A national programme equips public laboratories and training centres with humanoid robots, and buys the robots' hands by framework tender. It needs an electric two-finger parallel gripper that screws to the wrist in place of a hand and handles tools, bottles and boxes. The fingers must close in a straight line, so that the arm need not correct its height. With the power off, a person must be able to open them by hand.

The centres do their own repairs. A technician with hex keys must be able to change a finger, or the electronics without opening the drive. Use is indoors and dry, with light dust.

This is a premium product: force and compactness come before price. The maker is a precision machine shop that also assembles drives. It has no budget for moulds or casting dies, and fitters assemble by hand with an arbor press.

| Need | Target or limit |
|---|---|
| Volume | 800 a year |
| Stroke | 90 mm between the fingers |
| Grip | 5 to 120 N on each finger, anywhere on its face, held without time limit |
| Payload | 5 kg by friction, 20 kg enclosed |
| Gripping face | at least 45 mm long |
| Full stroke | within 0.3 s at 48 V |
| Supply | 24 to 64 V DC, at most 170 W at 48 V |
| Commands | RS-485 |
| Length from wrist face | at most 160 mm |
| Width along the travel, at any opening | at most 140 mm |
| Thickness across the travel | at most 75 mm |
| Mass | at most 650 g |
| Wrist (given) | six M3 and a 3 mm dowel on a 43 mm circle; the cuff centres on a 49.5 mm outside |
| Host cable (given) | keyed XT30(2+2) plug, from the side |

---

**What the grip and the load ask**

Each finger travels 45 mm and presses with up to 120 N. Friction on two pads must carry 5 kg: 49 N / (2 × 120 N) asks for a coefficient of 0.20, which dry rubber exceeds. An enclosed 20 kg puts 98 N across each finger when the travel is level, and all 196 N on the lower finger when it is upright. These side loads act far in front of any guide, so the guides will be the hard part, not the motor.

**Three ways to close in a line**

Swinging parallel links are light, but the fingertips move in an arc. For 45 mm with a swing of 45° to each side, a link is 32 mm long and the tip rises and falls by 32 × (1 − cos 45°) = 9 mm. The brief rules that out.

A screw with left and right threads moves straight. It lies across the wrist, so a motor along the wrist needs bevel gears, and a fine lead locks when someone pulls the fingers.

One pinion between two opposed racks moves straight, keeps both fingers in step and can be driven back by hand. Its axis is the wrist's own axis, so motor, gearing and pinion stack in one round body. I take this.

**Moving rails, standing carriages**

Each rack needs a guide. With fixed rails, a 40 mm carriage and 45 mm of travel need 85 mm of frame on both sides. If the carriages stand still and the rails travel, the brackets are only 35 mm wide, and each rail stiffens its rack. So each jaw is an 86 mm MGN9H-pattern rail with a rack screwed to it. When the pads meet, 1 mm of rail is left beyond the carriage.

At mid-pad the grip acts 57 mm in front of the rail: 120 N × 57 mm = 6.8 N·m. At the pad's tip, 82 mm out, 120 N gives 9.8 N·m. The rack's pitch line also lies 8 mm off the pads' middle, which adds 1 N·m in a second plane. The 29 mm carriage (MGN9C) has a static rating of 7.5 N·m: if both moments are simply added, it allows about 115 N at mid-pad and 83 N at the tip. So I take the 40 mm carriage (MGN9H): it is rated at about 18 N·m, and the tip needs 9.8 + 1 = 10.8. It costs 11 mm of rail and of width. The brackets back its 30 mm steel body, and its plastic caps overhang them by 2.5 mm at each end.

**Torque inside a 49.5 mm wrist**

The pinion has 20 teeth of module 0.8, so its pitch radius is 8 mm. Full grip takes 2 × 120 N × 8 mm = 1.92 N·m. A frameless motor with a 38 × 8 mm stator fits the wrist and gives 0.12 N·m continuously. If the train loses a quarter, it needs at least 1.92 / (0.12 × 0.75) = 21:1.

One planetary stage of that ratio, with a 12-tooth sun of module 0.5, would need a ring over 120 mm across. Two stages of 5:1 share one ring of 33 mm outside diameter. They give 25:1 and 0.12 × 25 × 0.75 = 2.2 N·m rated. The motor's peak of 0.27 N·m gives 5 N·m, which only starts and stops the jaws.

At 48 V the back EMF limits the pinion to about 22 rad/s. The stroke takes 45 / 8 = 5.6 rad, or 0.26 s. At 64 V it is 27 rad/s and 0.21 s.

At the motor's peak, with no loss counted, the second sun carries 1.35 N·m. That is 150 N on each of three planets, and 150 / (3.5 × 0.5 × 0.3) = 290 MPa at a tooth root. All suns and planets are therefore case-hardened 16MnCr5. The planets run on sintered bronze bushes and hardened pins.

**What the output bearings must not see**

Two racks push the pinion from opposite sides, and their forces cancel. If one jaw alone hits something at full grip torque, the pinion takes 1.92 / 0.008 = 240 N, about 16 mm in front of the middle of the bearing pair. That is 3.8 N·m on two thin 25 × 32 × 4 mm bearings whose centres are 4 mm apart. Both rings of each are therefore held endwise. An enclosed 20 kg with the travel upright does nearly the same for as long as it is held: 196 N, or 3.1 N·m. Both cases are tight: over the 4 mm alone, 3.8 N·m is 950 N on each bearing. They must be worked out from the bearings' static rating, with a wider spacing if it falls short, and tested. The motor's peak would raise the force to 625 N, which I estimate is beyond the bearings' static limit, so the controller gives more than the grip's current only while the rotor turns as planned. How fast it falls back when a jaw is blocked is to be tested.

The drive's reaction leaves the ring through two 2 mm dowels into the motor case, and through a third into the housing: 5 N·m / 21 mm = 240 N.

**Fingers that a straight key can reach**

A finger is 80 mm long: a root, 50 mm of pad and a 2 mm lip. It is 7075 aluminium with a thin wall in front and a ribbed spine behind. Two M3 screws hold its foot to the rack, 14 mm apart along the travel. Across the foot there is little room: 98 N × 52 mm over a lever of 2.85 mm, shared by two screws, is 0.9 kN each. A class 8.8 M3 bears about 2.9 kN.

The pad is 1 mm of NBR and the tip's lip stands 0.5 mm, so rubber still touches first. The inner screw lies just far enough inward for a key to pass the pad.

**Made from bar and plate**

At 800 a year with no moulds or casting dies, aluminium pieces are turned or milled from stock; only the end stops are first laser-cut from sheet.

- The front frame is milled from plate. Both carriage seats and the bore that centres it on the drive are cut in one set-up, which keeps the rails parallel.
- Pinion, suns and planets are hobbed, so the pinion is separate from its wide flange and the hob can run out.
- The ring is broached, so its teeth run straight through both stages.
- The racks are stainless 420 with hardened teeth and a ground rail seat.
- Pads are cut on a steel-rule die.

Stator, magnets, bearings, guides, pins and connectors are bought.

**No wire moves with the jaws**

The driver board lies behind the motor. An angle sensor on it reads a magnet in the rotor's end. Five leads, 33 mm long, run past a flat on the board to a plug, with a loop for service. The supply socket stands in a window in the housing's side. The window's lower edge and the rear cover lie 0.1 to 0.2 mm from it and back it when the cable is bent toward the wrist.

**From gear case to board**

1. Bearings, output carrier, ring and pinion go into the gear case, then the planets and the first carrier.
2. The finished motor closes this unit with four screws.
3. The housing slides on from behind and the frame from in front.
4. Each guide goes in with its rack and end stop, then the fingers.
5. The board goes in last, through the wrist face.

To change the board, unplug the host cable, take the gripper off the wrist, undo four M2 screws and pull the motor's plug. A finger takes two screws, and its bonded pad comes with it. Open the jaws first: with the fingers off, nothing stops a rail from running out of its carriage in the closing direction.

**Verdicts**

- Stroke: met, 2 × 45 mm, straight.
- Grip of 120 N anywhere: met by calculation. At the tip it asks 10.8 N·m of a guide that is rated at about 18.
- Grip of 5 N: to be tested. It is only 0.08 N·m at the pinion, and friction may hide it.
- Holding without limit: 1.92 N·m against 2.2 rated; temperature to be tested.
- 5 kg by friction: met, with dry rubber and the load at mid-pad. At a coefficient of 0.5 a grip of 49 N just holds it; the controller grips with 120 N, 2.4 times as much, unless the host commands less, and the rest is for the arm's motion.
- 20 kg enclosed: the guides bear it at rest, by calculation; that the output bearings do so upright isn't shown yet. With the travel level, half the opening is a second lever, and each carriage takes 98 N × (56 + 45) mm = 9.9 N·m. With the travel upright the lower finger carries it all: 196 N × (56 + 8) mm = 12.5 N·m. The guides' 18 N·m bear both; the short carriage's 7.5 would bear only objects up to about 40 mm wide, and none upright. With the travel level, a full grip at mid-pad adds 120 N × (57 + 8) mm = 7.8 N·m and makes 17.7, which leaves no margin. Upright, the weight takes up 196 of the 240 N that the drive gives both fingers together, so the lower one bears 218 N, or about 14 N·m. How hard the fingers may squeeze such a load, and the arm move it, has to be worked out and tested, and the controller must then keep its usual 120 N down to that.
- Gripping face: met, 50 mm against 45.
- Full stroke: 0.26 s at 48 V plus some milliseconds to start and stop, but at 22 rad/s the back EMF leaves no voltage for friction. The 0.3 s allowed needs at least 19 rad/s; whether the winding's resistance lets the motor keep that up is to be calculated and timed.
- Supply and RS-485: planned for 24 to 64 V, with two bus contacts in the socket. The model has only the bare board and its sockets, so the circuit must still be laid out and tried. The 170 W is kept by the controller's limit of 3.5 A; to be tested.
- Length: met without the brake, 143 mm of 160; with it, still to be worked out. Thickness: met, 65.4 mm of 75.
- Width: met, at most 140 mm allowed: 136 mm shut, 132 mm open and 89 mm at its least, near mid-travel.
- Mass: I aimed at 550 g and estimate 625 g; within 650 g, to be weighed. A brake has only the 25 g left; this has to be worked out.
- Wrist and host cable: met, with six M3 and a 3 mm dowel hole on 43 mm, a 49.5 mm outside, and an XT30(2+2) socket in the side.
- Opening by hand: the pull is to be tested, with the brake let go by its hand release.
- Repair with hex keys: met, two M3 screws for a finger and, off the wrist, four M2 for the board; the drive stays shut.
- Price: not costed.

There are three more weak spots. Without a brake, a power cut drops the load. The rotor needs one that closes without power, holds 1.92 / 25 = 0.08 N·m and has a hand release; whether it fits the 17 mm of length left, and how much grip it keeps, must be worked out and tested. The sensor repeats with every rotor turn, so after power-up the jaws must open slowly onto their stops, and the gripper cannot restart with a part in hand; the controller waits for the host's command before it opens them. A way to keep the count of turns through a power cut is still to be found. Racks and pinion are open and greased, which suits light dust only.

The model that follows does not yet have the brake. This holds up its release, because without it a load can fall on someone.

design.py (build123d, millimetres) builds the pieces and their assembly, and ends with product, the parts list, where each made piece names the folder of its shop programs. Its other words: bodies: what moves as one, the first standing still; joins: how the copies of a body hold; joints: a tree, each at 0 in the pose drawn; stops: copies that meet at the end of a range; couples: gears, screws, belts and cables; cables: drawn only; order: each copy with the way it comes from, and how far; show: about six seconds of the product at work; stands: false if it is held, hung or bolted down; mounted: what a wall, door or bench holds; planet: wheels on a carrier; part_of: the larger machine; yearly: how many are made in a year; spec: the ratings, loads, sizes and flows of such a product; turn: leaves its place by turning; drives: what moves each axis; tools: tool points with their payload. Part 1 of 2:

FILE: design.py
"""Two-finger rack-and-pinion parallel gripper: 90 mm stroke, 5 to 120 N, 24 to 64 V, RS-485."""

from math import acos, cos, degrees, hypot, pi, radians, sin, tan

from build123d import *


# Sizes are in the gripper's own axes: X along the jaws' travel, Y across the brackets, Z from the wrist face to the tips.
# A name that ends in _Z is the height of a piece's origin above the wrist face.

# ---- General
LEAD = 0.3  # lead-in chamfer
PIN_FIT, SHANK_FIT = 0.02, 0.05  # interference of the press fits; those in aluminium outlast its growth when hot
BEARING_FIT, JOURNAL_FIT = 0.01, 0.005  # one ring of each bearing is pressed, by the first in a bore or the second on a journal; the other slides, with the first as its play
SLIP, BOND, PIN_PLAY = 0.04, 0.02, 0.03  # play of a pilot, of a ring that is set in retaining compound, and of a pin in its socket or bush
PITCH = {2: 0.4, 2.5: 0.45, 3: 0.5, 4: 0.7}  # ISO coarse threads
CLEAR = {2: 2.2, 2.5: 2.7, 3: 3.4, 4: 4.5}  # ISO 273 clearance holes
PRESSURE_ANGLE, DRILL_POINT, SPOT_ANGLE = 20, 140, 118

# ---- Housing
HOUSING_D, HOUSING_L, HOUSING_BORE, HOUSING_FLOOR, HOUSING_CHAMFER = 49.5, 40, 46.1, 13, 1.5
BOSS_PCD, BOSS_D, BOSS_L, BOSS_BLEND, BOSS_COUNT, BOSS_THREAD_L = 52, 5.5, 10, 2, 6, 6
WINDOW_W, WINDOW_H, WINDOW_LOW, WINDOW_DEPTH = 15.5, 5.5, 3.9, 4.5
WINDOW_CORNER = 0.8  # the cutter's radius
WRIST_PCD, WRIST_ANGLES, WRIST_THREAD_L, WRIST_DOWEL = 43, (30, 90, 150, 210, 270, 330), 6, 3  # six M3 and a dowel hole for a humanoid's wrist, whose cuff centres on the outside
HATCH_D, HATCH_TAB_W, HATCH_TAB_X, HATCH_CORNER = 37.4, 14.8, -22, 1.6  # the board comes out through the wrist face
M2_SINK_D, M2_SINK, HEAD_NOTCH_D, HEAD_NOTCH = 4.2, 2.2, 6, 2.3  # room for the heads of the M2 screws

# ---- Guide, MGN9H: rail 9 x 6.5, carriage 20 x 40, 10 high together, four M3 on 15 x 16
RAIL_L, RAIL_W, RAIL_H, RAIL_PITCH, RAIL_END, RAIL_HOLE, RAIL_SINK_D, RAIL_SINK = 86, 9, 6.5, 20, 13, 3.5, 6, 3.5
RACE_H, RACE_R, WIRE_GROOVE = 4.5, 0.9, (0.3, 0.5)  # the balls' retaining wire runs in a groove at the bottom of each race: depth, width
GUIDE_H, CARRIAGE_L, CARRIAGE_STEEL_L, CARRIAGE_W, CARRIAGE_LIFT = 10, 40, 30, 20, 2
CARRIAGE_HOLES, CARRIAGE_THREAD_L = (16, 15), 3
UNDERCUT_H, UNDERCUT = 5, 0.4  # a vee under each of the carriage's reference edges
RAIL_HOLES = [RAIL_END + k * RAIL_PITCH for k in range(4)]

# ---- Rack and pinion
MODULE, PINION_TEETH, BACKLASH = 0.8, 20, 0.04
PINION_R = MODULE * PINION_TEETH / 2
RACK_W, RACK_H, RACK_PITCH = 8, 7.5, pi * MODULE
RACK_BACK = PINION_R - MODULE + RACK_H  # from the axis to the rail's seat
RACK_SCREW_Y = (PINION_R + 1.25 * MODULE + RACK_BACK) / 2  # middle of the metal behind the teeth
RACK_RAIL_THREAD_L, RACK_STOP_THREAD_L, RACK_RUN_OUT = 3.8, 6.1, {3: 0.8, 4: 1.1}
GUIDE_Z = 59
PINION_BORE, PINION_BORE_L, PINION_FACE = 9, 10, 8.8
PINION_SHANK, PINION_SHANK_L = 13, 2.6  # a shank in a separate flange lets the hob run out
TENON_D, TENON_W, TENON_L = 12, 8, 3.2  # two flats carry the torque; they are in their slot before the shank's press fit bites
FLANGE_D, FLANGE_T, FLANGE_HUB_D, FLANGE_H, FLANGE_PILOT, FLANGE_PILOT_L = 27, 3, 17, 6.8, 10, 1.5
FLANGE_PCD, FLANGE_SCREWS, SLOT_CORNER = 21.5, 6, 1.6

# ---- Front frame
PLATE_D, PLATE_T, PLATE_BORE, PLATE_BLEND, PLATE_CHAMFER = BOSS_PCD + BOSS_D, 8, 45, 5.5, 1
BRACKET_W, BRACKET_T, BRACKET_CORNER = 35, 8, 3
SEAT_Y = RACK_BACK + GUIDE_H
BRACKET_Y = SEAT_Y + BRACKET_T
FRAME_H = GUIDE_Z + CARRIAGE_W / 2 - HOUSING_L
FRAME_SINK_D, FRAME_SINK, BRACKET_SINK_D, MOUTH_R = 5, 2.7, 6, 1
BRACKET_SINK = 4.7  # an M3 x 6 takes 2.7 of the carriage's 3 mm of thread, and does not bottom
LEDGE_H = FRAME_H - CARRIAGE_W  # a ledge squares each carriage and backs it against the twist of the grip

# ---- Finger: x from its back, y across, z from its foot
FINGER_L, FINGER_W, TIP_W, TAPER_FROM = 80, 2 * RACK_BACK, 5, 52
WALL_BACK, WALL_FRONT, FACE_X, FACE_FROM, STEP_R = 8, 10, 14.5, 27, 3
SPINE_W, COVE_R, SLOPE_FROM, TIP_BACK = 17.6, 4, 40, 11.6
NAIL_L, NAIL_R, TIP_R = 2, 0.6, 1
NAIL_H = 0.5  # half the pad's thickness, so that the rubber still takes a full grip at the tip
FOOT_T, FOOT_HOLES, FOOT_L, FOOT_R, FOOT_HEEL_R, FOOT_ANGLE, FOOT_BLEND = 5, (3, 17), 19.8, 3, 2.5, 25, 5  # a straight key passes the pad to the inner screw
RELIEF, RELIEF_FROM = 1.2, 8  # the root clears the other rack and the pinion
RIB_T, POCKET_W, POCKET_R, SIDE_POCKET_R, TIP_WALL, TIP_POCKET_TO = 1.4, 14.6, 2, 1.6, 1.3, 77
ROOT_BAY, ROOT_CROSS, ROOT_RIB_ANGLE = (2.5, 39), 21, 23.3
TIP_BAY_FROM, TIP_CROSS, TIP_RIB_ANGLE = 40.7, 51.8, 34.2
ROOT_FLOOR, TIP_FLOOR = WALL_BACK, WALL_FRONT
TAPER = (FINGER_W - TIP_W) / 2 / (FINGER_L - TAPER_FROM)
PAD_T, PAD_INSET, PAD_R = 1, 1, 2
FINGER_Z = GUIDE_Z + RACK_W / 2

# ---- End stop: x and y from its screw
STOP_T, STOP_BACK, STOP_FRONT, STOP_IN, STOP_R, STOP_CORNER, STOP_SINK_D = 3, 8, 4.6, 5.2, 5, 0.5, 8
STOP_OUT = RACK_BACK + RAIL_H - RACK_SCREW_Y
HEEL_H, HEEL_PLAY, HEEL_RAMP = 1, 0.05, 1.5  # a heel behind rack and rail keeps the stop from turning on its screw
HEEL_OUT = RACK_BACK + CARRIAGE_LIFT - 0.2 - RACK_SCREW_Y  # it ends under the carriage, which leaves the jaws their whole stroke

# ---- Pose and travel
JAW_X, FINGER_X = -44.5, 5.5  # the outer end of the upper jaw's rail, and the finger's back from there
SHUT = -JAW_X - FINGER_X - FACE_X - PAD_T  # each jaw's way until the pads meet
OPEN = JAW_X + RAIL_L - CARRIAGE_L / 2  # and until its end stop meets the carriage
MM_PER_DEGREE = radians(PINION_R)

# ---- Actuator: the case
CASE_D, CASE_BORE, CASE_PCD = 46, 38, 42
TIE_ANGLES, MOUNT_ANGLES, CLOCK_ANGLE = (45, 135, 225, 315), (60, 120, 240, 300), 15
DOWEL_D, DOWEL_L, REAM_STOCK, REAM_RUN_OUT = 2, 6, 0.2, 0.8  # ISO 2338 m6: each is set with retaining compound at the end of a blind H7 hole, and slips into a reamed socket
CLOCK_IN = 2  # one stands this deep in the housing and takes the drive's reaction
SHIELD_Z = HOUSING_FLOOR
SHIELD_FLANGE, SHIELD_REAR, SHIELD_FRONT, POST_D, POST_H = 1, 0.5, 1, 5, 2
MOTOR_CASE_Z, MOTOR_CASE_L, PARTITION, RING_PILOT, MOUNT_THREAD_L = SHIELD_Z + SHIELD_FLANGE, 15, 1.5, 1, 5.2
GEAR_CASE_Z = MOTOR_CASE_Z + MOTOR_CASE_L
GEAR_CASE_L = HOUSING_L + PLATE_T - GEAR_CASE_Z
GEAR_CASE_REAR, GEAR_CASE_FRONT, WAIST_D, GEAR_CASE_LIP, GEAR_CASE_MOUTH = 4, 6, 36.5, 0.8, 30
FACE_PCD, FACE_HOLES, FACE_ANGLE = 40, 6, -8

# ---- Actuator: frameless motor, 12 slots and 14 poles
STATOR_D, STATOR_BORE, STATOR_L, STATOR_SLOTS, END_TURNS, WINDING_D = 38, 22.6, 8, 12, 1.8, 35
STATOR_Z, END_TURN_ROOM = 16.2, 36
MAGNET_D, HUB_D, HUB_L, HUB_SHOULDER_D, HUB_SHOULDER = 22, 18, 6, 9, 0.4
ROTOR_BEARING = (8, 12, 3.5)  # MR128ZZ
BEARING_HUB_D, BEARING_LIP_D, BEARING_LIP, WAVE_T = 15, 10.6, 0.6, 0.5
REAR_BEARING_Z = SHIELD_Z - SHIELD_REAR + BEARING_LIP + WAVE_T
FRONT_BEARING_Z = REAR_BEARING_Z + ROTOR_BEARING[2] + HUB_L + 2 * HUB_SHOULDER
SHAFT_Z = REAR_BEARING_Z - WAVE_T
ENCODER_MAGNET, MAGNET_SUNK = (6, 2.5), 1.2  # it lies inside the rear bearing, whose steel rings draw off flux and leave the sensor 40 mT of the 30 to 50 that this wants

# ---- Actuator: two planetary stages of 5:1 in one ring
GEAR_MODULE, SUN_TEETH, PLANET_TEETH, RING_TEETH, GEAR_SHIFT, GEAR_BACKLASH = 0.5, 12, 18, 48, 0.3, 0.03
STAGE_RATIO = 1 + RING_TEETH / SUN_TEETH
PLANET_CENTRE, PLANET_W, PLANET_ANGLES, PIN_D, PIN_L, END_PLAY = 7.65, 3.5, (0, 120, 240), 3, (6, 8), 0.1
BUSH, BUSH_OVER = (3, 5, 3), 0.02  # ISO 2795 sintered bronze bush in each planet: it comes this much oversize, for an H7 seat
RING_Z, RING_D, RING_TIP_D, RING_DOWEL_PCD = GEAR_CASE_Z - RING_PILOT, 33, 23.5, 29.2
THRUST_D, THRUST_BORE, THRUST_T = 23.2, 9, 0.3
FIRST_PLANET_Z = RING_Z + THRUST_T + END_PLAY
FIRST_CARRIER_Z, FIRST_CARRIER_D, FIRST_CARRIER_T = FIRST_PLANET_Z + PLANET_W + END_PLAY, 21, 2.5
SECOND_PLANET_Z = FIRST_CARRIER_Z + FIRST_CARRIER_T + END_PLAY
OUTPUT_Z = SECOND_PLANET_Z + PLANET_W + END_PLAY
FIRST_SUN_Z, FIRST_SUN_W = RING_Z + 2 * END_PLAY, 3.6
SUN_PILOT, SUN_PILOT_L, SUN_SHANK, SUN_SHANK_L = 4, 4.5, 3, 8.5  # both lengths from the teeth
SECOND_SUN_W, SUN_COLLAR_D, SUN_COLLAR = FIRST_CARRIER_T + END_PLAY + PLANET_W, 4.2, 0.2
PILOT_BEARING, PILOT_LIP_D = (3, 7, 3), 5.7  # 683ZZ
OUTPUT_BEARING = (25, 32, 4)  # 6705ZZ, a pair with both rings held endwise, so that the balls take a tilt on the races' flanks
FLANGE_Z = GEAR_CASE_Z + GEAR_CASE_L - GEAR_CASE_LIP
OUTPUT_BEARING_Z = FLANGE_Z - 2 * OUTPUT_BEARING[2]
OUTPUT_SHOULDER_D, OUTPUT_RECESS, OUTPUT_THREAD_L = 27, 4.5, 4
PINION_Z = FLANGE_Z + FLANGE_H

# ---- Actuator: driver board
BOARD_D, BOARD_T, BOARD_HOLE, BOARD_FLAT_X = 37, 1.2, 2.2, 12.4
BOARD_SHIFT, BOARD_TILT = 2, 3  # it enters the hatch this far to the side and tilted, slides its socket into the window, and swings down on its posts
BOARD_X, BOARD_GRID = -BOARD_SHIFT / 2, (20, 22.2)
BOARD_HOLES = [(BOARD_X + sx * BOARD_GRID[0] / 2, sy * BOARD_GRID[1] / 2) for sy in (1, -1) for sx in (1, -1)]
BOARD_Z = SHIELD_Z - SHIELD_REAR - POST_H - BOARD_T
TAB_W, TAB_X, BOARD_CORNER = 14.2, -21.5, 1
LEAD_X, LEAD_D, LEAD_BEND, LEAD_SLOT = 15.5, 1, 3, (3.8, 10)
GROMMET_WALL, GROMMET_LIP, GROMMET_PLAY = 0.8, 0.5, 0.2
THERMAL_PAD, THERMAL_PAD_Y = (14, 8, 1), -8.3
BULK_Y, BULK_H = -12.2, 7.7  # the electrolytic capacitor under the board
MOTOR_SOCKET, MOTOR_SOCKET_X, MOTOR_WAYS, MOTOR_PITCH = (6.2, 11.3, 2), 4.9, 5, 1.5  # Molex Pico-Lock 1.5: depth, width, height; its mouth, which faces the middle of the hatch
PLUG_OUT, PLUG_TRAVEL = 2, 3.3

# ---- Supply socket, Amass XT30PW(2+2)-M: its shell stands in the window
SUPPLY_SOCKET, SUPPLY_SOCKET_X, SHELL_WALL = (9, 13.6, 5.2), -23.5, 0.5  # depth, width, height; its mouth
POWER_PIN_D, POWER_PINS_Y, BUS_PIN_D, BUS_PINS_Y, BUS_PITCH, PIN_SETBACK = 1.8, (-4, 1), 0.7, 4.8, 2, 1.5
LEG_DEPTH, CLIP_DEPTH, CLIP_PITCH = 13.1, 3.3, 11  # from the mouth to the contacts' legs and to the two legs of its clip, which are soldered through the board

# ---- Rear cover: it lies a little under the wrist face, and backs the supply socket
COVER_Z, COVER_T, COVER_PLAY, PILLAR_D, COVER_SINK = 0.3, 3.7, 0.15, 5.4, 3.5
BULK_ROOM, LOOP_ROOM, LOOP_ROOM_X, ROOM_CORNER, ROOM_FLOOR = 12, 10.5, -1.5, 2.5, 1  # recesses for the capacitor and for the loop of the motor's leads, open to the rim
COVER_H = BOARD_Z - COVER_Z


def polar(r, angle):
    return r * cos(radians(angle)), r * sin(radians(angle))


def circle_of(pcd, angles):
    """Points on a pitch circle; a count gives even steps."""
    return [polar(pcd / 2, a) for a in (range(0, 360, 360 // angles) if isinstance(angles, int) else angles)]


def broken(profile):
    """A half section's corners (r, z) or (r, z, chamfer), with the chamfers cut."""
    points = []
    for k, (r, z, *chamfer_size) in enumerate(profile):
        for other in (profile[k - 1], profile[(k + 1) % len(profile)]) if chamfer_size else ():
            share = chamfer_size[0] / hypot(other[0] - r, other[1] - z)
            points.append((r + (other[0] - r) * share, z + (other[1] - z) * share))
        if not chamfer_size:
            points.append((r, z))
    return points


def half_section(profile):
    """The sketch that a turned piece is revolved from."""
    with BuildSketch(Plane.XZ) as sketch:
        with BuildLine():
            Polyline(broken(profile), close=True)
        make_face()
    return sketch.sketch


def drilled(d, depth):
    """A hole that goes down from each of the present locations."""
    Cylinder(d / 2, depth, align=(Align.CENTER, Align.CENTER, Align.MAX), mode=Mode.SUBTRACT)


def tapped(d, depth, run_out=None):
    """A blind metric thread, and the core hole that runs on below it."""
    drilled(d, depth)
    drilled(d - PITCH[d], depth + (run_out or 3 * PITCH[d]))


def dowel_hole(depth):
    """A blind reamed hole; the pin stops where the drilled hole runs on."""
    drilled(DOWEL_D, depth)
    drilled(DOWEL_D - REAM_STOCK, depth + REAM_RUN_OUT)


def lead_in(d):
    """Countersinks the mouth of a hole at each of the present locations."""
    Cone(d / 2 - LEAD, d / 2 + LEAD, 2 * LEAD / tan(radians(SPOT_ANGLE / 2)), align=(Align.CENTER, Align.CENTER, Align.MAX), mode=Mode.SUBTRACT)


def on_face(z, points, up=1):
    """Places on the face at z, which looks up or down."""
    return [Location((x, y, z), (0 if up > 0 else 180, 0, 0)) for x, y in points]


def tooth_flank(module, teeth, shift, thinning, root_r, tip_r):
    """An involute flank as (radius, half the tooth's angle), from its foot to its tip."""
    involute = lambda a: tan(a) - a
    alpha = radians(PRESSURE_ANGLE)
    pitch_r = module * teeth / 2
    base_r = pitch_r * cos(alpha)
    half = (module * (pi / 2 + 2 * shift * tan(alpha)) - thinning) / (2 * pitch_r) + involute(alpha)
    foot_r = max(base_r, root_r)
    return [(r, degrees(half - involute(acos(base_r / r)))) for r in (foot_r, foot_r + 0.45 * (tip_r - foot_r), tip_r)]


def gear_outline(module, teeth, shift=0.0, thinning=0.0, root_r=None, tip_r=None, turn=0.0):
    """Involute teeth, the first at the angle turn."""
    root_r = root_r or module * (teeth / 2 + shift - 1.25)
    tip_r = tip_r or module * (teeth / 2 + shift + 1)
    flank = tooth_flank(module, teeth, shift, thinning, root_r, tip_r)
    (foot_r, foot), (_, tip), step = flank[0], flank[-1], 360 / teeth
    with BuildSketch() as sketch:
        with BuildLine():
            for middle in (turn + k * step for k in range(teeth)):
                for side in (-1, 1):
                    ThreePointArc(*[polar(r, middle + side * half) for r, half in flank])
                    if foot_r > root_r:
                        Line(polar(root_r, middle + side * foot), polar(foot_r, middle + side * foot))
                ThreePointArc(*[polar(tip_r, middle + a) for a in (-tip, 0, tip)])
                ThreePointArc(*[polar(root_r, middle + a) for a in (foot, step / 2, step - foot)])
        make_face()
    return sketch.sketch


def tip_radius(module, teeth, shift=0.0):
    return module * (teeth / 2 + shift + 1)


def near(shapes, points):
    """The vertices that lie nearest to the given points."""
    return [shapes.sort_by_distance((*p, 0))[0] for p in points]


# ================================================================ Housing and frame

HOUSING_PROFILE = [(HATCH_D / 2, 0, LEAD), (HOUSING_D / 2, 0, HOUSING_CHAMFER), (HOUSING_D / 2, HOUSING_L),
                   (HOUSING_BORE / 2, HOUSING_L, LEAD), (HOUSING_BORE / 2, HOUSING_FLOOR), (HATCH_D / 2, HOUSING_FLOOR, LEAD)]


def boss_outline():
    with BuildSketch() as sketch:
        Circle(HOUSING_D / 2)
        with PolarLocations(BOSS_PCD / 2, BOSS_COUNT):
            Circle(BOSS_D / 2)
        fillet([v for v in sketch.vertices() if abs(hypot(v.X, v.Y) - HOUSING_D / 2) < 0.01], BOSS_BLEND)
    return sketch.sketch


def window_outline():
    with BuildSketch(Plane.YZ.offset(-HOUSING_D / 2)) as sketch:
        with Locations((0, WINDOW_LOW + WINDOW_H / 2)):
            RectangleRounded(WINDOW_W, WINDOW_H, WINDOW_CORNER)
    return sketch.sketch


def hatch_outline():
    """The board's way in, with a notch for its tab."""
    with BuildSketch() as sketch:
        Circle(HATCH_D / 2)
        Rectangle(-HATCH_TAB_X, HATCH_TAB_W, align=(Align.MAX, Align.CENTER))
        fillet(sketch.vertices().filter_by(lambda v: v.X < 0), HATCH_CORNER)
    return sketch.sketch


def head_pocket(pcd, d):
    """Room for a screw's head on +x: it opens into the hatch."""
    with BuildSketch() as sketch:
        with Locations(((pcd - d) / 2, 0)):
            SlotCenterToCenter(d, d)
    return sketch.sketch


def make_housing():
    with BuildPart() as part:
        revolve(half_section(HOUSING_PROFILE), Axis.Z)
        with BuildSketch(Plane.XY.offset(HOUSING_L - BOSS_L)):
            add(boss_outline())
            Circle(HOUSING_BORE / 2 + 2 * LEAD, mode=Mode.SUBTRACT)
        extrude(amount=BOSS_L)
        extrude(hatch_outline(), amount=HOUSING_FLOOR, dir=(0, 0, 1), mode=Mode.SUBTRACT)
        extrude(window_outline(), amount=WINDOW_DEPTH, dir=(1, 0, 0), mode=Mode.SUBTRACT)
        with Locations(on_face(HOUSING_L, circle_of(BOSS_PCD, BOSS_COUNT))):
            tapped(2.5, BOSS_THREAD_L)
        with Locations(on_face(0, circle_of(WRIST_PCD, WRIST_ANGLES), -1)):
            tapped(3, WRIST_THREAD_L)
        with Locations(on_face(0, [(WRIST_PCD / 2, 0)], -1)):
            drilled(WRIST_DOWEL, HOUSING_FLOOR)
        with Locations(on_face(0, circle_of(CASE_PCD, MOUNT_ANGLES), -1)):
            drilled(CLEAR[2], HOUSING_FLOOR)
        for angle in MOUNT_ANGLES:
            extrude(Rot(0, 0, angle) * head_pocket(CASE_PCD, M2_SINK_D), amount=M2_SINK, dir=(0, 0, 1), mode=Mode.SUBTRACT)
        for angle in TIE_ANGLES:
            extrude(Pos(0, 0, HOUSING_FLOOR) * Rot(0, 0, angle) * head_pocket(CASE_D - HEAD_NOTCH_D, HEAD_NOTCH_D), amount=HEAD_NOTCH, dir=(0, 0, -1), mode=Mode.SUBTRACT)
        with Locations(on_face(HOUSING_FLOOR, circle_of(CASE_PCD, [CLOCK_ANGLE]))):
            drilled(DOWEL_D + PIN_PLAY, HOUSING_FLOOR)
            lead_in(DOWEL_D)
    return part.part


def frame_outline():
    """The round plate with the roots of both brackets, blended where they meet."""
    with BuildSketch() as sketch:
        Circle(PLATE_D / 2)
        RectangleRounded(BRACKET_W, 2 * BRACKET_Y, BRACKET_CORNER)
        fillet([v for v in sketch.vertices() if abs(hypot(v.X, v.Y) - PLATE_D / 2) < 0.01], PLATE_BLEND)
    return sketch.sketch


def rim_notches():
    """The counterbores at the plate's sides open to its rim, with rounded mouths."""
    with BuildSketch() as kept:
        Circle(PLATE_D / 2)
        with PolarLocations(BOSS_PCD / 2 + FRAME_SINK_D / 2, 2):
            SlotCenterToCenter(FRAME_SINK_D, FRAME_SINK_D)
        Circle(PLATE_D / 2, mode=Mode.INTERSECT)
        with PolarLocations(BOSS_PCD / 2 + FRAME_SINK_D / 2, 2):
            SlotCenterToCenter(FRAME_SINK_D, FRAME_SINK_D, mode=Mode.SUBTRACT)
        fillet([v for v in kept.vertices() if abs(hypot(v.X, v.Y) - PLATE_D / 2) < 0.01], MOUTH_R)
    with BuildSketch() as sketch:
        Rectangle(PLATE_D + 2, 2 * FRAME_SINK_D)
        add(kept.sketch, mode=Mode.SUBTRACT)
    return sketch.sketch


BRACKET_HOLES = [(sx * CARRIAGE_HOLES[0] / 2, GUIDE_Z - HOUSING_L + sz * CARRIAGE_HOLES[1] / 2) for sz in (-1, 1) for sx in (-1, 1)]
GROOVE_Y = polar(BOSS_PCD / 2, 60)[1]  # the counterbores of four frame screws run along the brackets as grooves


def bracket_face():
    """A bracket's outer layer, in x and z: the front counterbores open through its edge with rounded mouths."""
    with BuildSketch() as sketch:
        Rectangle(BRACKET_W, FRAME_H, align=(Align.CENTER, Align.MIN))
        with Locations(BRACKET_HOLES):
            Circle(BRACKET_SINK_D / 2, mode=Mode.SUBTRACT)
        fillet([v for v in sketch.vertices() if abs(v.Y - FRAME_H) < 0.01 and abs(v.X) < BRACKET_W / 2 - 1], MOUTH_R)
    return sketch.sketch


def make_front_frame():
    with BuildPart() as part:
        extrude(frame_outline(), amount=PLATE_T)
        chamfer(part.faces().sort_by(Axis.Z)[0].edges(), PLATE_CHAMFER)
        with BuildSketch(Plane.XY.offset(PLATE_T)):
            RectangleRounded(BRACKET_W, 2 * BRACKET_Y, BRACKET_CORNER)
        extrude(amount=FRAME_H - PLATE_T)
        with BuildSketch(Plane.XY.offset(LEDGE_H)):  # the carriages' seats, down to their ledges; they run through, because the carriages' caps overhang the brackets
            Rectangle(2 * BRACKET_W, 2 * SEAT_Y)
        extrude(amount=FRAME_H, mode=Mode.SUBTRACT)
        with BuildSketch(Plane.XY.offset(PLATE_T)):  # the fork between the brackets
            Rectangle(2 * BRACKET_W, 2 * GROOVE_Y)
        extrude(amount=FRAME_H, mode=Mode.SUBTRACT)
        with Locations(on_face(FRAME_H, circle_of(BOSS_PCD, BOSS_COUNT))):
            drilled(FRAME_SINK_D, FRAME_H - PLATE_T + FRAME_SINK)
            drilled(CLEAR[2.5], FRAME_H)
        with BuildSketch(Plane.XY.offset(PLATE_T)):
            add(rim_notches())
        extrude(amount=-FRAME_SINK, mode=Mode.SUBTRACT)
        revolve(half_section([(0, 0), (PLATE_BORE / 2 + LEAD, 0), (PLATE_BORE / 2, LEAD), (PLATE_BORE / 2, PLATE_T), (0, PLATE_T)]), Axis.Z, mode=Mode.SUBTRACT)
        for side in (-1, 1):
            outside = Plane.XZ.offset(side * BRACKET_Y)
            with BuildSketch(outside):
                with Locations((0, PLATE_T)):
                    Rectangle(BRACKET_W - 2 * BRACKET_CORNER, FRAME_H, align=(Align.CENTER, Align.MIN))
                add(bracket_face(), mode=Mode.SUBTRACT)
            extrude(amount=BRACKET_SINK, dir=(0, side, 0), mode=Mode.SUBTRACT)
            with BuildSketch(outside):
                with Locations(BRACKET_HOLES):
                    Circle(CLEAR[3] / 2)
            extrude(amount=BRACKET_T, dir=(0, side, 0), mode=Mode.SUBTRACT)
    return part.part


# ================================================================ Jaws

def finger_side():
    """The finger from its side, in x and z."""
    nail_z = FINGER_L - NAIL_L
    with BuildSketch() as sketch:
        with BuildLine():
            Polyline((0, 0), (FOOT_L, 0), (FOOT_L, FOOT_T), (WALL_FRONT, FOOT_T), (WALL_FRONT, FACE_FROM), (FACE_X, FACE_FROM), (FACE_X, nail_z),
                     (FACE_X + NAIL_H, nail_z), (FACE_X + NAIL_H, FINGER_L), (TIP_BACK, FINGER_L), (0, SLOPE_FROM), close=True)
        make_face()
        fillet(near(sketch.vertices(), [(WALL_FRONT, FOOT_T), (WALL_FRONT, FACE_FROM)]), STEP_R)
        fillet(sketch.vertices().group_by(Axis.Y)[-1], NAIL_R)
    return sketch.sketch


def finger_plan():
    """The finger from its back, in y and z."""
    with BuildSketch() as sketch:
        with BuildLine():
            Polyline((FINGER_W / 2, 0), (FINGER_W / 2, TAPER_FROM), (TIP_W / 2, FINGER_L), (-TIP_W / 2, FINGER_L), (-FINGER_W / 2, TAPER_FROM), (-FINGER_W / 2, 0), close=True)
        make_face()
        fillet(sketch.vertices().filter_by(lambda v: v.Y > 1), TIP_R)
    return sketch.sketch


def foot_outline():
    """The triangular foot with the root of wall and spine, in x and y."""
    corner_y = FINGER_W / 2 - FOOT_R * (1 + tan(radians(FOOT_ANGLE / 2))) - 0.5
    toe_y = corner_y - (FOOT_L - WALL_FRONT) / tan(radians(FOOT_ANGLE))
    with BuildSketch() as sketch:
        with BuildLine():
            Polyline((0, FINGER_W / 2), (0, -FINGER_W / 2), (WALL_FRONT, -FINGER_W / 2), (WALL_FRONT, toe_y), (FOOT_L, corner_y), (FOOT_L, FINGER_W / 2), close=True)
        make_face()
        fillet(near(sketch.vertices(), [(FOOT_L, corner_y), (FOOT_L, FINGER_W / 2)]), FOOT_R)
        fillet(near(sketch.vertices(), [(0, FINGER_W / 2)]), FOOT_HEEL_R)
        fillet(near(sketch.vertices(), [(WALL_FRONT, toe_y)]), FOOT_BLEND)
    return sketch.sketch


def finger_pockets():
    """The pockets between two crosses of ribs: (outline in y and z, floor)."""
    shapes = []
    for cross, angle, start, end, floor in ((ROOT_CROSS, ROOT_RIB_ANGLE, *ROOT_BAY, ROOT_FLOOR), (TIP_CROSS, TIP_RIB_ANGLE, TIP_BAY_FROM, None, TIP_FLOOR)):
        slope, along, across = tan(radians(angle)), RIB_T / 2 / sin(radians(angle)), RIB_T / 2 / cos(radians(angle))
        for way, limit in ((-1, start), (1, end)):
            apex = cross + way * along
            if limit:
                half = [(abs(limit - apex) * slope, limit)]
            else:  # the last pocket follows the taper and runs out in the sloping back
                edge = lambda z: FINGER_W / 2 - TIP_WALL - TAPER * (z - TAPER_FROM)
                widest = apex + edge(apex) / (slope + TAPER)
                half = [(edge(widest), widest), (edge(TIP_POCKET_TO), TIP_POCKET_TO)]
            shapes.append(([(0, apex), *half, *[(-y, z) for y, z in reversed(half)]], POCKET_R, floor))
        reach = (POCKET_W / 2 - across) / slope
        for side in (-1, 1):
            shapes.append(([(side * across, cross), (side * POCKET_W / 2, cross - reach), (side * POCKET_W / 2, cross + reach)], SIDE_POCKET_R, floor))
    pockets = []
    for corners, radius, floor in shapes:
        with BuildSketch() as sketch:
            with BuildLine():
                Polyline(corners, close=True)
            make_face()
            fillet(sketch.vertices(), radius)
        pockets.append((sketch.sketch, floor))
    return pockets


def make_finger():
    with BuildPart() as part:
        extrude(Plane.XZ * finger_side(), amount=FINGER_W, both=True)
        extrude(Plane.YZ * finger_plan(), amount=2 * FOOT_L, both=True, mode=Mode.INTERSECT)
        for side, start in ((1, FOOT_T), (-1, 0)):  # the coves beside the spine; one lets a key reach the outer screw
            with BuildSketch(Plane.XY.offset(start)):
                with Locations((0, side * (SPINE_W / 2 + FINGER_W / 2))):
                    RectangleRounded(2 * WALL_BACK, FINGER_W, COVE_R)
            extrude(amount=FINGER_L, mode=Mode.SUBTRACT)
        with BuildSketch():  # the foot's outline
            Rectangle(3 * FOOT_L, 2 * FINGER_W)
            add(foot_outline(), mode=Mode.SUBTRACT)
        extrude(amount=FOOT_T + STEP_R, mode=Mode.SUBTRACT)
        with Locations((0, RELIEF_FROM, 0)):
            Box(3 * FOOT_L, FINGER_W, 2 * RELIEF, align=(Align.CENTER, Align.MAX, Align.CENTER), mode=Mode.SUBTRACT)
        for outline, floor in finger_pockets():
            extrude(Plane.YZ * outline, amount=floor, dir=(1, 0, 0), mode=Mode.SUBTRACT)
        with Locations(on_face(FOOT_T, [(x, RACK_SCREW_Y) for x in FOOT_HOLES])):
            drilled(CLEAR[3], FOOT_T)
    return part.part


def pad_corners():
    """In the finger's y and z."""
    half, end = FINGER_W / 2 - PAD_INSET, FINGER_L - NAIL_L
    side = [(half, FACE_FROM + PAD_INSET), (half, TAPER_FROM), (half - TAPER * (end - TAPER_FROM), end)]
    return [*side, *[(-y, z) for y, z in reversed(side)]]


def make_pad():
    with BuildPart() as part:
        with BuildSketch() as sketch:
            Polygon(*pad_corners(), align=None)
            fillet(sketch.vertices().filter_by(lambda v: v.Y <= TAPER_FROM), PAD_R)
        extrude(amount=PAD_T)
    return part.part


def make_rack():
    """x from the rail's outer end, y from the pinion's axis, z from its middle. The rail is wider, and its ledge squares the finger's foot."""
    flank = tan(radians(PRESSURE_ANGLE))
    gap, tip_y, root_y = (RACK_PITCH / 2 + BACKLASH) / 2, PINION_R - MODULE, PINION_R + 1.25 * MODULE
    with BuildPart() as part:
        with BuildSketch():
            with Locations((0, tip_y)):
                Rectangle(RAIL_L, RACK_H, align=Align.MIN)
            with Locations([(k * RACK_PITCH, 0) for k in range(int(RAIL_L / RACK_PITCH))]):
                wide, narrow = gap + MODULE * flank, gap - 1.25 * MODULE * flank
                Polygon((-wide, tip_y), (wide, tip_y), (narrow, root_y), (-narrow, root_y), align=None, mode=Mode.SUBTRACT)
        extrude(amount=RACK_W / 2, both=True)
        with Locations([Location((x, RACK_BACK, 0), (-90, 0, 0)) for x in RAIL_HOLES]):
            tapped(3, RACK_RAIL_THREAD_L, RACK_RUN_OUT[3])
        with Locations(on_face(RACK_W / 2, [(FINGER_X + x, RACK_SCREW_Y) for x in FOOT_HOLES])):
            drilled(3, RACK_W)
        with Locations(Location((RAIL_L, RACK_SCREW_Y, 0), (0, 90, 0))):
            tapped(4, RACK_STOP_THREAD_L, RACK_RUN_OUT[4])
    return part.part


def stop_outline():
    with BuildSketch() as sketch:
        with Locations((-STOP_FRONT, -STOP_IN)):
            Rectangle(STOP_FRONT + STOP_BACK, STOP_IN + STOP_OUT, align=Align.MIN)
        fillet(near(sketch.vertices(), [(STOP_BACK, STOP_OUT)]), STOP_R)
        fillet(near(sketch.vertices(), [(STOP_BACK, -STOP_IN), (-STOP_FRONT, -STOP_IN), (-STOP_FRONT, STOP_OUT)]), STOP_CORNER)
    return sketch.sketch


def heel_edge():
    """Along the rack, along the wider rail, and out to the stop's back."""
    rack_x, rail_x, seat_y = RACK_W / 2 + HEEL_PLAY, RAIL_W / 2 + HEEL_PLAY, RACK_BACK - RACK_SCREW_Y
    return [(rack_x, -STOP_IN), (rack_x, seat_y - HEEL_RAMP), (rail_x, seat_y), (rail_x, HEEL_OUT), (STOP_BACK, HEEL_OUT)]


def make_end_stop():
    with BuildPart() as part:
        extrude(stop_outline(), amount=STOP_T)
        with BuildSketch():
            Polygon(*reversed(heel_edge()), (STOP_BACK, -STOP_IN), align=None)
            add(stop_outline(), mode=Mode.INTERSECT)
        extrude(amount=HEEL_H, dir=(0, 0, -1))
        with Locations((0, 0, STOP_T)):
            CounterSinkHole(CLEAR[4] / 2, STOP_SINK_D / 2, counter_sink_angle=90)
    return part.part


def rail_section(play=0.0):
    """MGN9 rail, across and up from its seat."""
    with BuildSketch() as sketch:
        Rectangle(RAIL_W + 2 * play, RAIL_H + play, align=(Align.CENTER, Align.MIN))
        chamfer(sketch.vertices().group_by(Axis.Y)[-1], LEAD)
        with Locations([(side * (RAIL_W / 2 + 0.2), RACE_H) for side in (-1, 1)]):
            Circle(RACE_R - play, mode=Mode.SUBTRACT)
    return sketch.sketch


def make_rail():
    """x along it, z up from its seat."""
    with BuildPart() as part:
        extrude(Plane.YZ * rail_section(), amount=RAIL_L)
        with Locations([(0, side * (RAIL_W / 2 + 0.2 - RACE_R), RACE_H) for side in (-1, 1)]):
            Box(2 * RAIL_L, 2 * WIRE_GROOVE[0], WIRE_GROOVE[1], mode=Mode.SUBTRACT)
        with Locations([(x, 0, RAIL_H) for x in RAIL_HOLES]):
            CounterBoreHole(RAIL_HOLE / 2, RAIL_SINK_D / 2, RAIL_SINK)
    return part.part


def carriage_section(inset):
    with BuildSketch() as sketch:
        with Locations((0, CARRIAGE_LIFT)):
            Rectangle(CARRIAGE_W - 2 * inset, GUIDE_H - CARRIAGE_LIFT - 2 * inset, align=(Align.CENTER, Align.MIN))
        chamfer(sketch.vertices().group_by(Axis.Y)[-1], LEAD)
        add(rail_section(SLIP), mode=Mode.SUBTRACT)
    return sketch.sketch


def make_carriage():
    with BuildPart() as part:
        extrude(Plane.YZ * carriage_section(0), amount=CARRIAGE_STEEL_L / 2, both=True)
        with BuildSketch(Plane.YZ):
            with Locations([(side * CARRIAGE_W / 2, UNDERCUT_H) for side in (-1, 1)]):
                RegularPolygon(UNDERCUT, 4)
        extrude(amount=CARRIAGE_L, both=True, mode=Mode.SUBTRACT)
        with Locations((0, 0, GUIDE_H)), GridLocations(*CARRIAGE_HOLES, 2, 2):
            tapped(3, CARRIAGE_THREAD_L)
    return part.part


def make_carriage_cap():
    with BuildPart() as part:
        extrude(Plane.YZ * carriage_section(0.15), amount=(CARRIAGE_L - CARRIAGE_STEEL_L) / 2)
    return part.part


# ================================================================ Pinion

PINION_PROFILE = [(0, -PINION_SHANK_L - TENON_L), (TENON_D / 2, -PINION_SHANK_L - TENON_L, LEAD), (TENON_D / 2, -PINION_SHANK_L),
                  ((PINION_SHANK + SHANK_FIT) / 2, -PINION_SHANK_L, LEAD), ((PINION_SHANK + SHANK_FIT) / 2, 0), (tip_radius(MODULE, PINION_TEETH), 0),
                  (tip_radius(MODULE, PINION_TEETH), PINION_FACE, 0.2), (PINION_BORE / 2, PINION_FACE, 0.2),
                  (PINION_BORE / 2, PINION_FACE - PINION_BORE_L), (0, PINION_FACE - PINION_BORE_L - PINION_BORE / 2 / tan(radians(DRILL_POINT / 2)))]


def cut_teeth(module, teeth, shift, thinning, z, width):
    """Takes the gaps out of the blank in the present part."""
    blank = Face(Wire.make_circle(tip_radius(module, teeth, shift) + 1))
    gaps = blank - gear_outline(module, teeth, shift, thinning, tip_r=tip_radius(module, teeth, shift) + 0.02)
    extrude(Plane.XY.offset(z) * gaps, amount=width, dir=(0, 0, 1), mode=Mode.SUBTRACT)


def make_pinion():
    with BuildPart() as part:
        revolve(half_section(PINION_PROFILE), Axis.Z)
        cut_teeth(MODULE, PINION_TEETH, 0, BACKLASH, 0, PINION_FACE)
        flat_y, end_z = (TENON_W - SLIP) / 2, -PINION_SHANK_L - TENON_L
        with BuildSketch(Plane.YZ):  # the flats, with their lead-in
            Polygon((flat_y - LEAD, end_z), (TENON_D, end_z), (TENON_D, -PINION_SHANK_L), (flat_y, -PINION_SHANK_L), (flat_y, end_z + LEAD), align=None)
            mirror(about=Plane.YZ)
        extrude(amount=TENON_D, both=True, mode=Mode.SUBTRACT)
    return part.part


FLANGE_PROFILE = [(0, -FLANGE_PILOT_L), ((FLANGE_PILOT - SLIP) / 2, -FLANGE_PILOT_L, LEAD), ((FLANGE_PILOT - SLIP) / 2, 0), (FLANGE_D / 2, 0), (FLANGE_D / 2, FLANGE_T, LEAD),
                  (FLANGE_HUB_D / 2, FLANGE_T), (FLANGE_HUB_D / 2, FLANGE_H, LEAD), (PINION_SHANK / 2, FLANGE_H, LEAD),
                  (PINION_SHANK / 2, FLANGE_H - PINION_SHANK_L), (0, FLANGE_H - PINION_SHANK_L)]
SLOT_DEPTH = TENON_L + 0.2


def tenon_slot():
    with BuildSketch() as sketch:
        Circle(PINION_SHANK / 2 - 0.1)
        Rectangle(2 * PINION_SHANK, TENON_W, mode=Mode.INTERSECT)
        fillet(sketch.vertices().filter_by(lambda v: abs(v.Y) > 1), SLOT_CORNER)
    return sketch.sketch


def make_pinion_flange():
    with BuildPart() as part:
        revolve(half_section(FLANGE_PROFILE), Axis.Z)
        extrude(Plane.XY.offset(FLANGE_H - PINION_SHANK_L) * tenon_slot(), amount=SLOT_DEPTH, dir=(0, 0, -1), mode=Mode.SUBTRACT)
        with Locations(on_face(FLANGE_T, circle_of(FLANGE_PCD, FLANGE_ANGLES))):
            drilled(CLEAR[2], FLANGE_T)
    return part.part


FLANGE_ANGLES = [30 + k * 360 / FLANGE_SCREWS for k in range(FLANGE_SCREWS)]  # between the planet pins

# ================================================================ Actuator: case

def cover_outline():
    with BuildSketch() as sketch:
        add(hatch_outline())
        offset(amount=-COVER_PLAY)
    return sketch.sketch


def make_rear_cover():
    """Its four pillars clamp the board to the bearing shield."""
    with BuildPart() as part:
        extrude(cover_outline(), amount=COVER_T, dir=(0, 0, 1))
        with BuildSketch():
            with Locations(BOARD_HOLES):
                Circle(PILLAR_D / 2)
        extrude(amount=COVER_H)
        with BuildSketch(Plane.XY.offset(ROOM_FLOOR)):
            with Locations((BOARD_X, BULK_Y + BULK_ROOM / 2)):
                RectangleRounded(BULK_ROOM, HATCH_D, ROOM_CORNER, align=(Align.CENTER, Align.MAX))
            with Locations((LOOP_ROOM_X, 0)):
                RectangleRounded(HATCH_D, LOOP_ROOM, ROOM_CORNER, align=(Align.MIN, Align.CENTER))
        extrude(amount=COVER_T, mode=Mode.SUBTRACT)
        with Locations(on_face(0, BOARD_HOLES, -1)):
            drilled(CLEAR[2], COVER_H)
            drilled(M2_SINK_D, COVER_SINK)
    return part.part


SHIELD_HOLES = sorted([*TIE_ANGLES, *MOUNT_ANGLES, CLOCK_ANGLE])
SHIELD_SEAT = BEARING_LIP - SHIELD_REAR
SHIELD_TOP = REAR_BEARING_Z + ROTOR_BEARING[2] - SHIELD_Z - LEAD
SHIELD_PROFILE = [(BEARING_LIP_D / 2, -SHIELD_REAR), (BOARD_D / 2, -SHIELD_REAR), (BOARD_D / 2, 0), (CASE_D / 2, 0), (CASE_D / 2, SHIELD_FLANGE),
                  ((CASE_BORE - SLIP) / 2, SHIELD_FLANGE), ((CASE_BORE - SLIP) / 2, SHIELD_FLANGE + SHIELD_FRONT, LEAD), (BEARING_HUB_D / 2, SHIELD_FLANGE + SHIELD_FRONT),
                  (BEARING_HUB_D / 2, SHIELD_TOP), ((ROTOR_BEARING[1] + BEARING_FIT) / 2, SHIELD_TOP, LEAD), ((ROTOR_BEARING[1] + BEARING_FIT) / 2, SHIELD_SEAT),
                  (BEARING_LIP_D / 2, SHIELD_SEAT)]


def lead_slot(wider=0.0):
    with BuildSketch() as sketch:
        with Locations((LEAD_X, 0)):
            SlotOverall(LEAD_SLOT[1] + 2 * wider, LEAD_SLOT[0] + 2 * wider, rotation=90)
    return sketch.sketch


def make_bearing_shield():
    """The rear bearing slides in it, against a wave washer."""
    with BuildPart() as part:
        revolve(half_section(SHIELD_PROFILE), Axis.Z)
        with BuildSketch(Plane.XY.offset(SHIELD_FLANGE)):  # room for the end turns
            Circle(END_TURN_ROOM / 2)
            Circle(BEARING_HUB_D / 2, mode=Mode.SUBTRACT)
        extrude(amount=SHIELD_FRONT, mode=Mode.SUBTRACT)
        with BuildSketch(Plane.XY.offset(-SHIELD_REAR)):  # posts for the board
            with Locations(BOARD_HOLES):
                Circle(POST_D / 2)
        extrude(amount=-POST_H)
        with Locations(on_face(SHIELD_TOP, BOARD_HOLES)):
            drilled(2, SHIELD_TOP + SHIELD_REAR + POST_H)
        with Locations(on_face(SHIELD_FLANGE, circle_of(CASE_PCD, SHIELD_HOLES))):
            drilled(CLEAR[2], SHIELD_FLANGE)
        extrude(lead_slot(), amount=SHIELD_TOP, both=True, mode=Mode.SUBTRACT)
    return part.part


def make_lead_grommet():
    """Keeps the motor's leads off the shield's edges."""
    with BuildPart() as part:
        extrude(lead_slot(-GROMMET_PLAY), amount=SHIELD_REAR + SHIELD_FLANGE)
        extrude(lead_slot(GROMMET_LIP), amount=-GROMMET_WALL)
        extrude(lead_slot(-GROMMET_PLAY - GROMMET_WALL), amount=SHIELD_TOP, both=True, mode=Mode.SUBTRACT)
    return part.part


STATOR_SEAT = STATOR_Z + STATOR_L - MOTOR_CASE_Z
FRONT_SEAT = FRONT_BEARING_Z + ROTOR_BEARING[2] - MOTOR_CASE_Z
RING_SEAT, CLOCK_HOLE_L = MOTOR_CASE_L - RING_PILOT, DOWEL_L - CLOCK_IN - SHIELD_FLANGE

MOTOR_CASE_PROFILE = [(CASE_BORE / 2, 0, LEAD), (CASE_D / 2, 0, LEAD), (CASE_D / 2, MOTOR_CASE_L, LEAD), (RING_D / 2, MOTOR_CASE_L, LEAD),
                      (RING_D / 2, RING_SEAT), (BEARING_LIP_D / 2, RING_SEAT), (BEARING_LIP_D / 2, FRONT_SEAT), ((ROTOR_BEARING[1] + BEARING_FIT) / 2, FRONT_SEAT),
                      ((ROTOR_BEARING[1] + BEARING_FIT) / 2, STATOR_SEAT, LEAD), (CASE_BORE / 2, STATOR_SEAT)]


def make_motor_case():
    """The front bearing slides in, and the wave washer keeps it against the lip."""
    with BuildPart() as part:
        revolve(half_section(MOTOR_CASE_PROFILE), Axis.Z)
        with BuildSketch(Plane.XY.offset(STATOR_SEAT)):  # room for the end turns
            Circle(END_TURN_ROOM / 2)
            Circle(BEARING_HUB_D / 2, mode=Mode.SUBTRACT)
        extrude(amount=RING_SEAT - PARTITION - STATOR_SEAT, mode=Mode.SUBTRACT)
        with Locations(on_face(MOTOR_CASE_L, circle_of(CASE_PCD, TIE_ANGLES))):
            drilled(CLEAR[2], MOTOR_CASE_L)
        with Locations(on_face(0, circle_of(CASE_PCD, MOUNT_ANGLES), -1)):
            tapped(2, MOUNT_THREAD_L)
        with Locations(on_face(0, circle_of(CASE_PCD, [CLOCK_ANGLE]), -1)):
            dowel_hole(CLOCK_HOLE_L)
        with Locations(on_face(RING_SEAT, circle_of(RING_DOWEL_PCD, 2))):
            drilled(DOWEL_D + PIN_PLAY, PARTITION)
            lead_in(DOWEL_D)
    return part.part


BEARING_SEAT = OUTPUT_BEARING_Z - GEAR_CASE_Z
GEAR_CASE_PROFILE = [(RING_D / 2, 0, LEAD), (CASE_D / 2, 0, LEAD), (CASE_D / 2, GEAR_CASE_REAR), (WAIST_D / 2, GEAR_CASE_REAR), (WAIST_D / 2, GEAR_CASE_L - GEAR_CASE_FRONT),
                     ((PLATE_BORE - SLIP) / 2, GEAR_CASE_L - GEAR_CASE_FRONT), ((PLATE_BORE - SLIP) / 2, GEAR_CASE_L, 0.5), (GEAR_CASE_MOUTH / 2, GEAR_CASE_L),
                     (GEAR_CASE_MOUTH / 2, GEAR_CASE_L - GEAR_CASE_LIP), ((OUTPUT_BEARING[1] - BEARING_FIT) / 2, GEAR_CASE_L - GEAR_CASE_LIP),
                     ((OUTPUT_BEARING[1] - BEARING_FIT) / 2, BEARING_SEAT + 0.5), (RING_D / 2, BEARING_SEAT)]
FACE_ANGLES = [FACE_ANGLE + k * 360 / FACE_HOLES for k in range(FACE_HOLES)]


def make_gear_case():
    with BuildPart() as part:
        revolve(half_section(GEAR_CASE_PROFILE), Axis.Z)
        with Locations(on_face(GEAR_CASE_REAR, circle_of(CASE_PCD, TIE_ANGLES))):
            drilled(2, GEAR_CASE_REAR)
        with Locations(on_face(GEAR_CASE_L, circle_of(FACE_PCD, FACE_ANGLES))):
            drilled(2.5, GEAR_CASE_FRONT)
    return part.part


# ================================================================ Actuator: motor

SHAFT_L = FIRST_SUN_Z - SHAFT_Z
HUB_FROM = REAR_BEARING_Z + ROTOR_BEARING[2] - SHAFT_Z + HUB_SHOULDER
SHAFT_BORE_L, PILOT_BORE_L, JOURNAL_D = SUN_SHANK_L + 0.5, SUN_PILOT_L + LEAD, ROTOR_BEARING[0] + JOURNAL_FIT
MAGNET_SEAT_D, MAGNET_SEAT = ENCODER_MAGNET[0] + SLIP, MAGNET_SUNK + ENCODER_MAGNET[1]
SHAFT_PROFILE = [(0, MAGNET_SEAT), (MAGNET_SEAT_D / 2, MAGNET_SEAT), (MAGNET_SEAT_D / 2, 0), (JOURNAL_D / 2, 0, LEAD),
                 (JOURNAL_D / 2, HUB_FROM - HUB_SHOULDER), (HUB_SHOULDER_D / 2, HUB_FROM - HUB_SHOULDER), (HUB_SHOULDER_D / 2, HUB_FROM),
                 ((HUB_D - SLIP) / 2, HUB_FROM, LEAD), ((HUB_D - SLIP) / 2, HUB_FROM + HUB_L, LEAD), (HUB_SHOULDER_D / 2, HUB_FROM + HUB_L),
                 (HUB_SHOULDER_D / 2, HUB_FROM + HUB_L + HUB_SHOULDER), (JOURNAL_D / 2, HUB_FROM + HUB_L + HUB_SHOULDER), (JOURNAL_D / 2, SHAFT_L, LEAD),
                 (SUN_PILOT / 2, SHAFT_L, LEAD), (SUN_PILOT / 2, SHAFT_L - PILOT_BORE_L), (SUN_SHANK / 2, SHAFT_L - PILOT_BORE_L),
                 (SUN_SHANK / 2, SHAFT_L - SHAFT_BORE_L), (0, SHAFT_L - SHAFT_BORE_L)]


def make_rotor_shaft():
    """Non-magnetic, so that it leaves the encoder magnet's field to the sensor."""
    with BuildPart() as part:
        revolve(half_section(SHAFT_PROFILE), Axis.Z)
    return part.part


def make_tube(bore, outside, height):
    """A plain ring: magnet, bush, washer."""
    with BuildPart() as part:
        revolve(half_section([(bore / 2, 0), (outside / 2, 0), (outside / 2, height), (bore / 2, height)]), Axis.Z)
    return part.part


TOOTH_W, TOOTH_SHOE, STATOR_YOKE, COIL_T = 3, 1, 1.7, 1.5


def make_stator():
    with BuildPart() as part:
        with BuildSketch():
            Circle(STATOR_BORE / 2 + TOOTH_SHOE)
            with PolarLocations(STATOR_BORE / 2, STATOR_SLOTS, 180 / STATOR_SLOTS):  # slot openings
                Rectangle(4 * TOOTH_SHOE, 1.2, mode=Mode.SUBTRACT)
            with PolarLocations(STATOR_BORE / 2, STATOR_SLOTS):
                Rectangle((STATOR_D - STATOR_BORE) / 2 - 1, TOOTH_W, align=(Align.MIN, Align.CENTER))
            Circle(STATOR_BORE / 2, mode=Mode.SUBTRACT)
        extrude(amount=STATOR_L)
        add(make_tube(STATOR_D - 2 * STATOR_YOKE, STATOR_D - SLIP, STATOR_L))
    return part.part


def make_winding():
    """Twelve tooth coils and the ring of their connections."""
    inner = STATOR_BORE / 2 + TOOTH_SHOE + 0.2
    with BuildPart() as coil:
        with BuildSketch(Plane.YZ.offset(inner)):
            with Locations((0, STATOR_L / 2)):
                RectangleRounded(TOOTH_W + 2 * COIL_T, STATOR_L + 2 * END_TURNS, COIL_T)
                Rectangle(TOOTH_W, STATOR_L, mode=Mode.SUBTRACT)
        extrude(amount=STATOR_D / 2 - STATOR_YOKE - 0.4 - inner)
    with BuildPart() as part:
        with PolarLocations(0, STATOR_SLOTS):
            add(coil.part)
        with Locations((0, 0, -END_TURNS)):
            add(make_tube(2 * LEAD_X - 2, WINDING_D, 1))
    return part.part


def make_encoder_magnet():
    with BuildPart() as part:
        revolve(half_section([(0, 0), (ENCODER_MAGNET[0] / 2, 0, 0.15), (ENCODER_MAGNET[0] / 2, ENCODER_MAGNET[1], 0.15), (0, ENCODER_MAGNET[1])]), Axis.Z)
    return part.part


def make_bearing_rings(bore, outside, width):
    """Inner and outer ring of a shielded ball bearing."""
    land, shield = (outside - bore) * 0.16, 0.3
    inner, outer = bore / 2 + land, outside / 2 - land
    with BuildPart() as outer_ring:
        revolve(half_section([(inner + 0.05, shield), (outer, shield), (outer, 0), (outside / 2, 0), (outside / 2, width), (outer, width), (outer, width - shield), (inner + 0.05, width - shield)]), Axis.Z)
    return make_tube(bore, 2 * inner, width), outer_ring.part


# ================================================================ Actuator: gearing

SUN_R, PLANET_R = tip_radius(GEAR_MODULE, SUN_TEETH, GEAR_SHIFT), tip_radius(GEAR_MODULE, PLANET_TEETH)
PILOT_D, SUN_PILOT_D = PILOT_BEARING[0] - BEARING_FIT, SUN_PILOT - BEARING_FIT
FIRST_SUN_PROFILE = [(0, -SUN_SHANK_L), ((SUN_SHANK + PIN_FIT) / 2, -SUN_SHANK_L, LEAD), ((SUN_SHANK + PIN_FIT) / 2, -SUN_PILOT_L), (SUN_PILOT_D / 2, -SUN_PILOT_L, LEAD),
                     (SUN_PILOT_D / 2, 0), (SUN_R, 0), (SUN_R, FIRST_SUN_W, 0.2), (0, FIRST_SUN_W)]
SECOND_SUN_PROFILE = [(0, 0), (SUN_R, 0, 0.2), (SUN_R, SECOND_SUN_W, 0.2), (SUN_COLLAR_D / 2, SECOND_SUN_W), (SUN_COLLAR_D / 2, SECOND_SUN_W + SUN_COLLAR),
                      (PILOT_D / 2, SECOND_SUN_W + SUN_COLLAR), (PILOT_D / 2, SECOND_SUN_W + SUN_COLLAR + PILOT_BEARING[2], LEAD),
                      (0, SECOND_SUN_W + SUN_COLLAR + PILOT_BEARING[2])]
PLANET_BORE = BUSH[1]
PLANET_PROFILE = [(PLANET_BORE / 2, 0), (PLANET_R, 0, 0.15), (PLANET_R, PLANET_W, 0.15), (PLANET_BORE / 2, PLANET_W, LEAD)]


def make_first_sun():
    """A sliding pilot centres it under the rotor's front bearing; the knurled shank is pressed in beyond that, in the hub, where it swells no journal."""
    with BuildPart() as part:
        revolve(half_section(FIRST_SUN_PROFILE), Axis.Z)
        cut_teeth(GEAR_MODULE, SUN_TEETH, GEAR_SHIFT, GEAR_BACKLASH, 0, FIRST_SUN_W)
    return part.part


def make_second_sun():
    """The rear of its teeth is the spline that the first carrier drives."""
    with BuildPart() as part:
        revolve(half_section(SECOND_SUN_PROFILE), Axis.Z)
        cut_teeth(GEAR_MODULE, SUN_TEETH, GEAR_SHIFT, GEAR_BACKLASH, 0, SECOND_SUN_W)
    return part.part


def make_planet():
    with BuildPart() as part:
        revolve(half_section(PLANET_PROFILE), Axis.Z)
        cut_teeth(GEAR_MODULE, PLANET_TEETH, 0, GEAR_BACKLASH, 0, PLANET_W)
    return part.part


RING_L = OUTPUT_BEARING_Z - RING_Z
RING_FACE = OUTPUT_Z - END_PLAY - RING_Z
RING_PROFILE = [(RING_TIP_D / 2, 0), ((RING_D - SLIP) / 2, 0, LEAD), ((RING_D - SLIP) / 2, RING_L, 0.5), (GEAR_CASE_MOUTH / 2, RING_L),
                (GEAR_CASE_MOUTH / 2, RING_FACE), (RING_TIP_D / 2, RING_FACE)]


def ring_teeth():
    """The hole of the ring gear."""
    return gear_outline(GEAR_MODULE, RING_TEETH, GEAR_SHIFT, -GEAR_BACKLASH, RING_TIP_D / 2 - 0.02, GEAR_MODULE * (RING_TEETH / 2 + GEAR_SHIFT + 1.25), 180 / RING_TEETH)
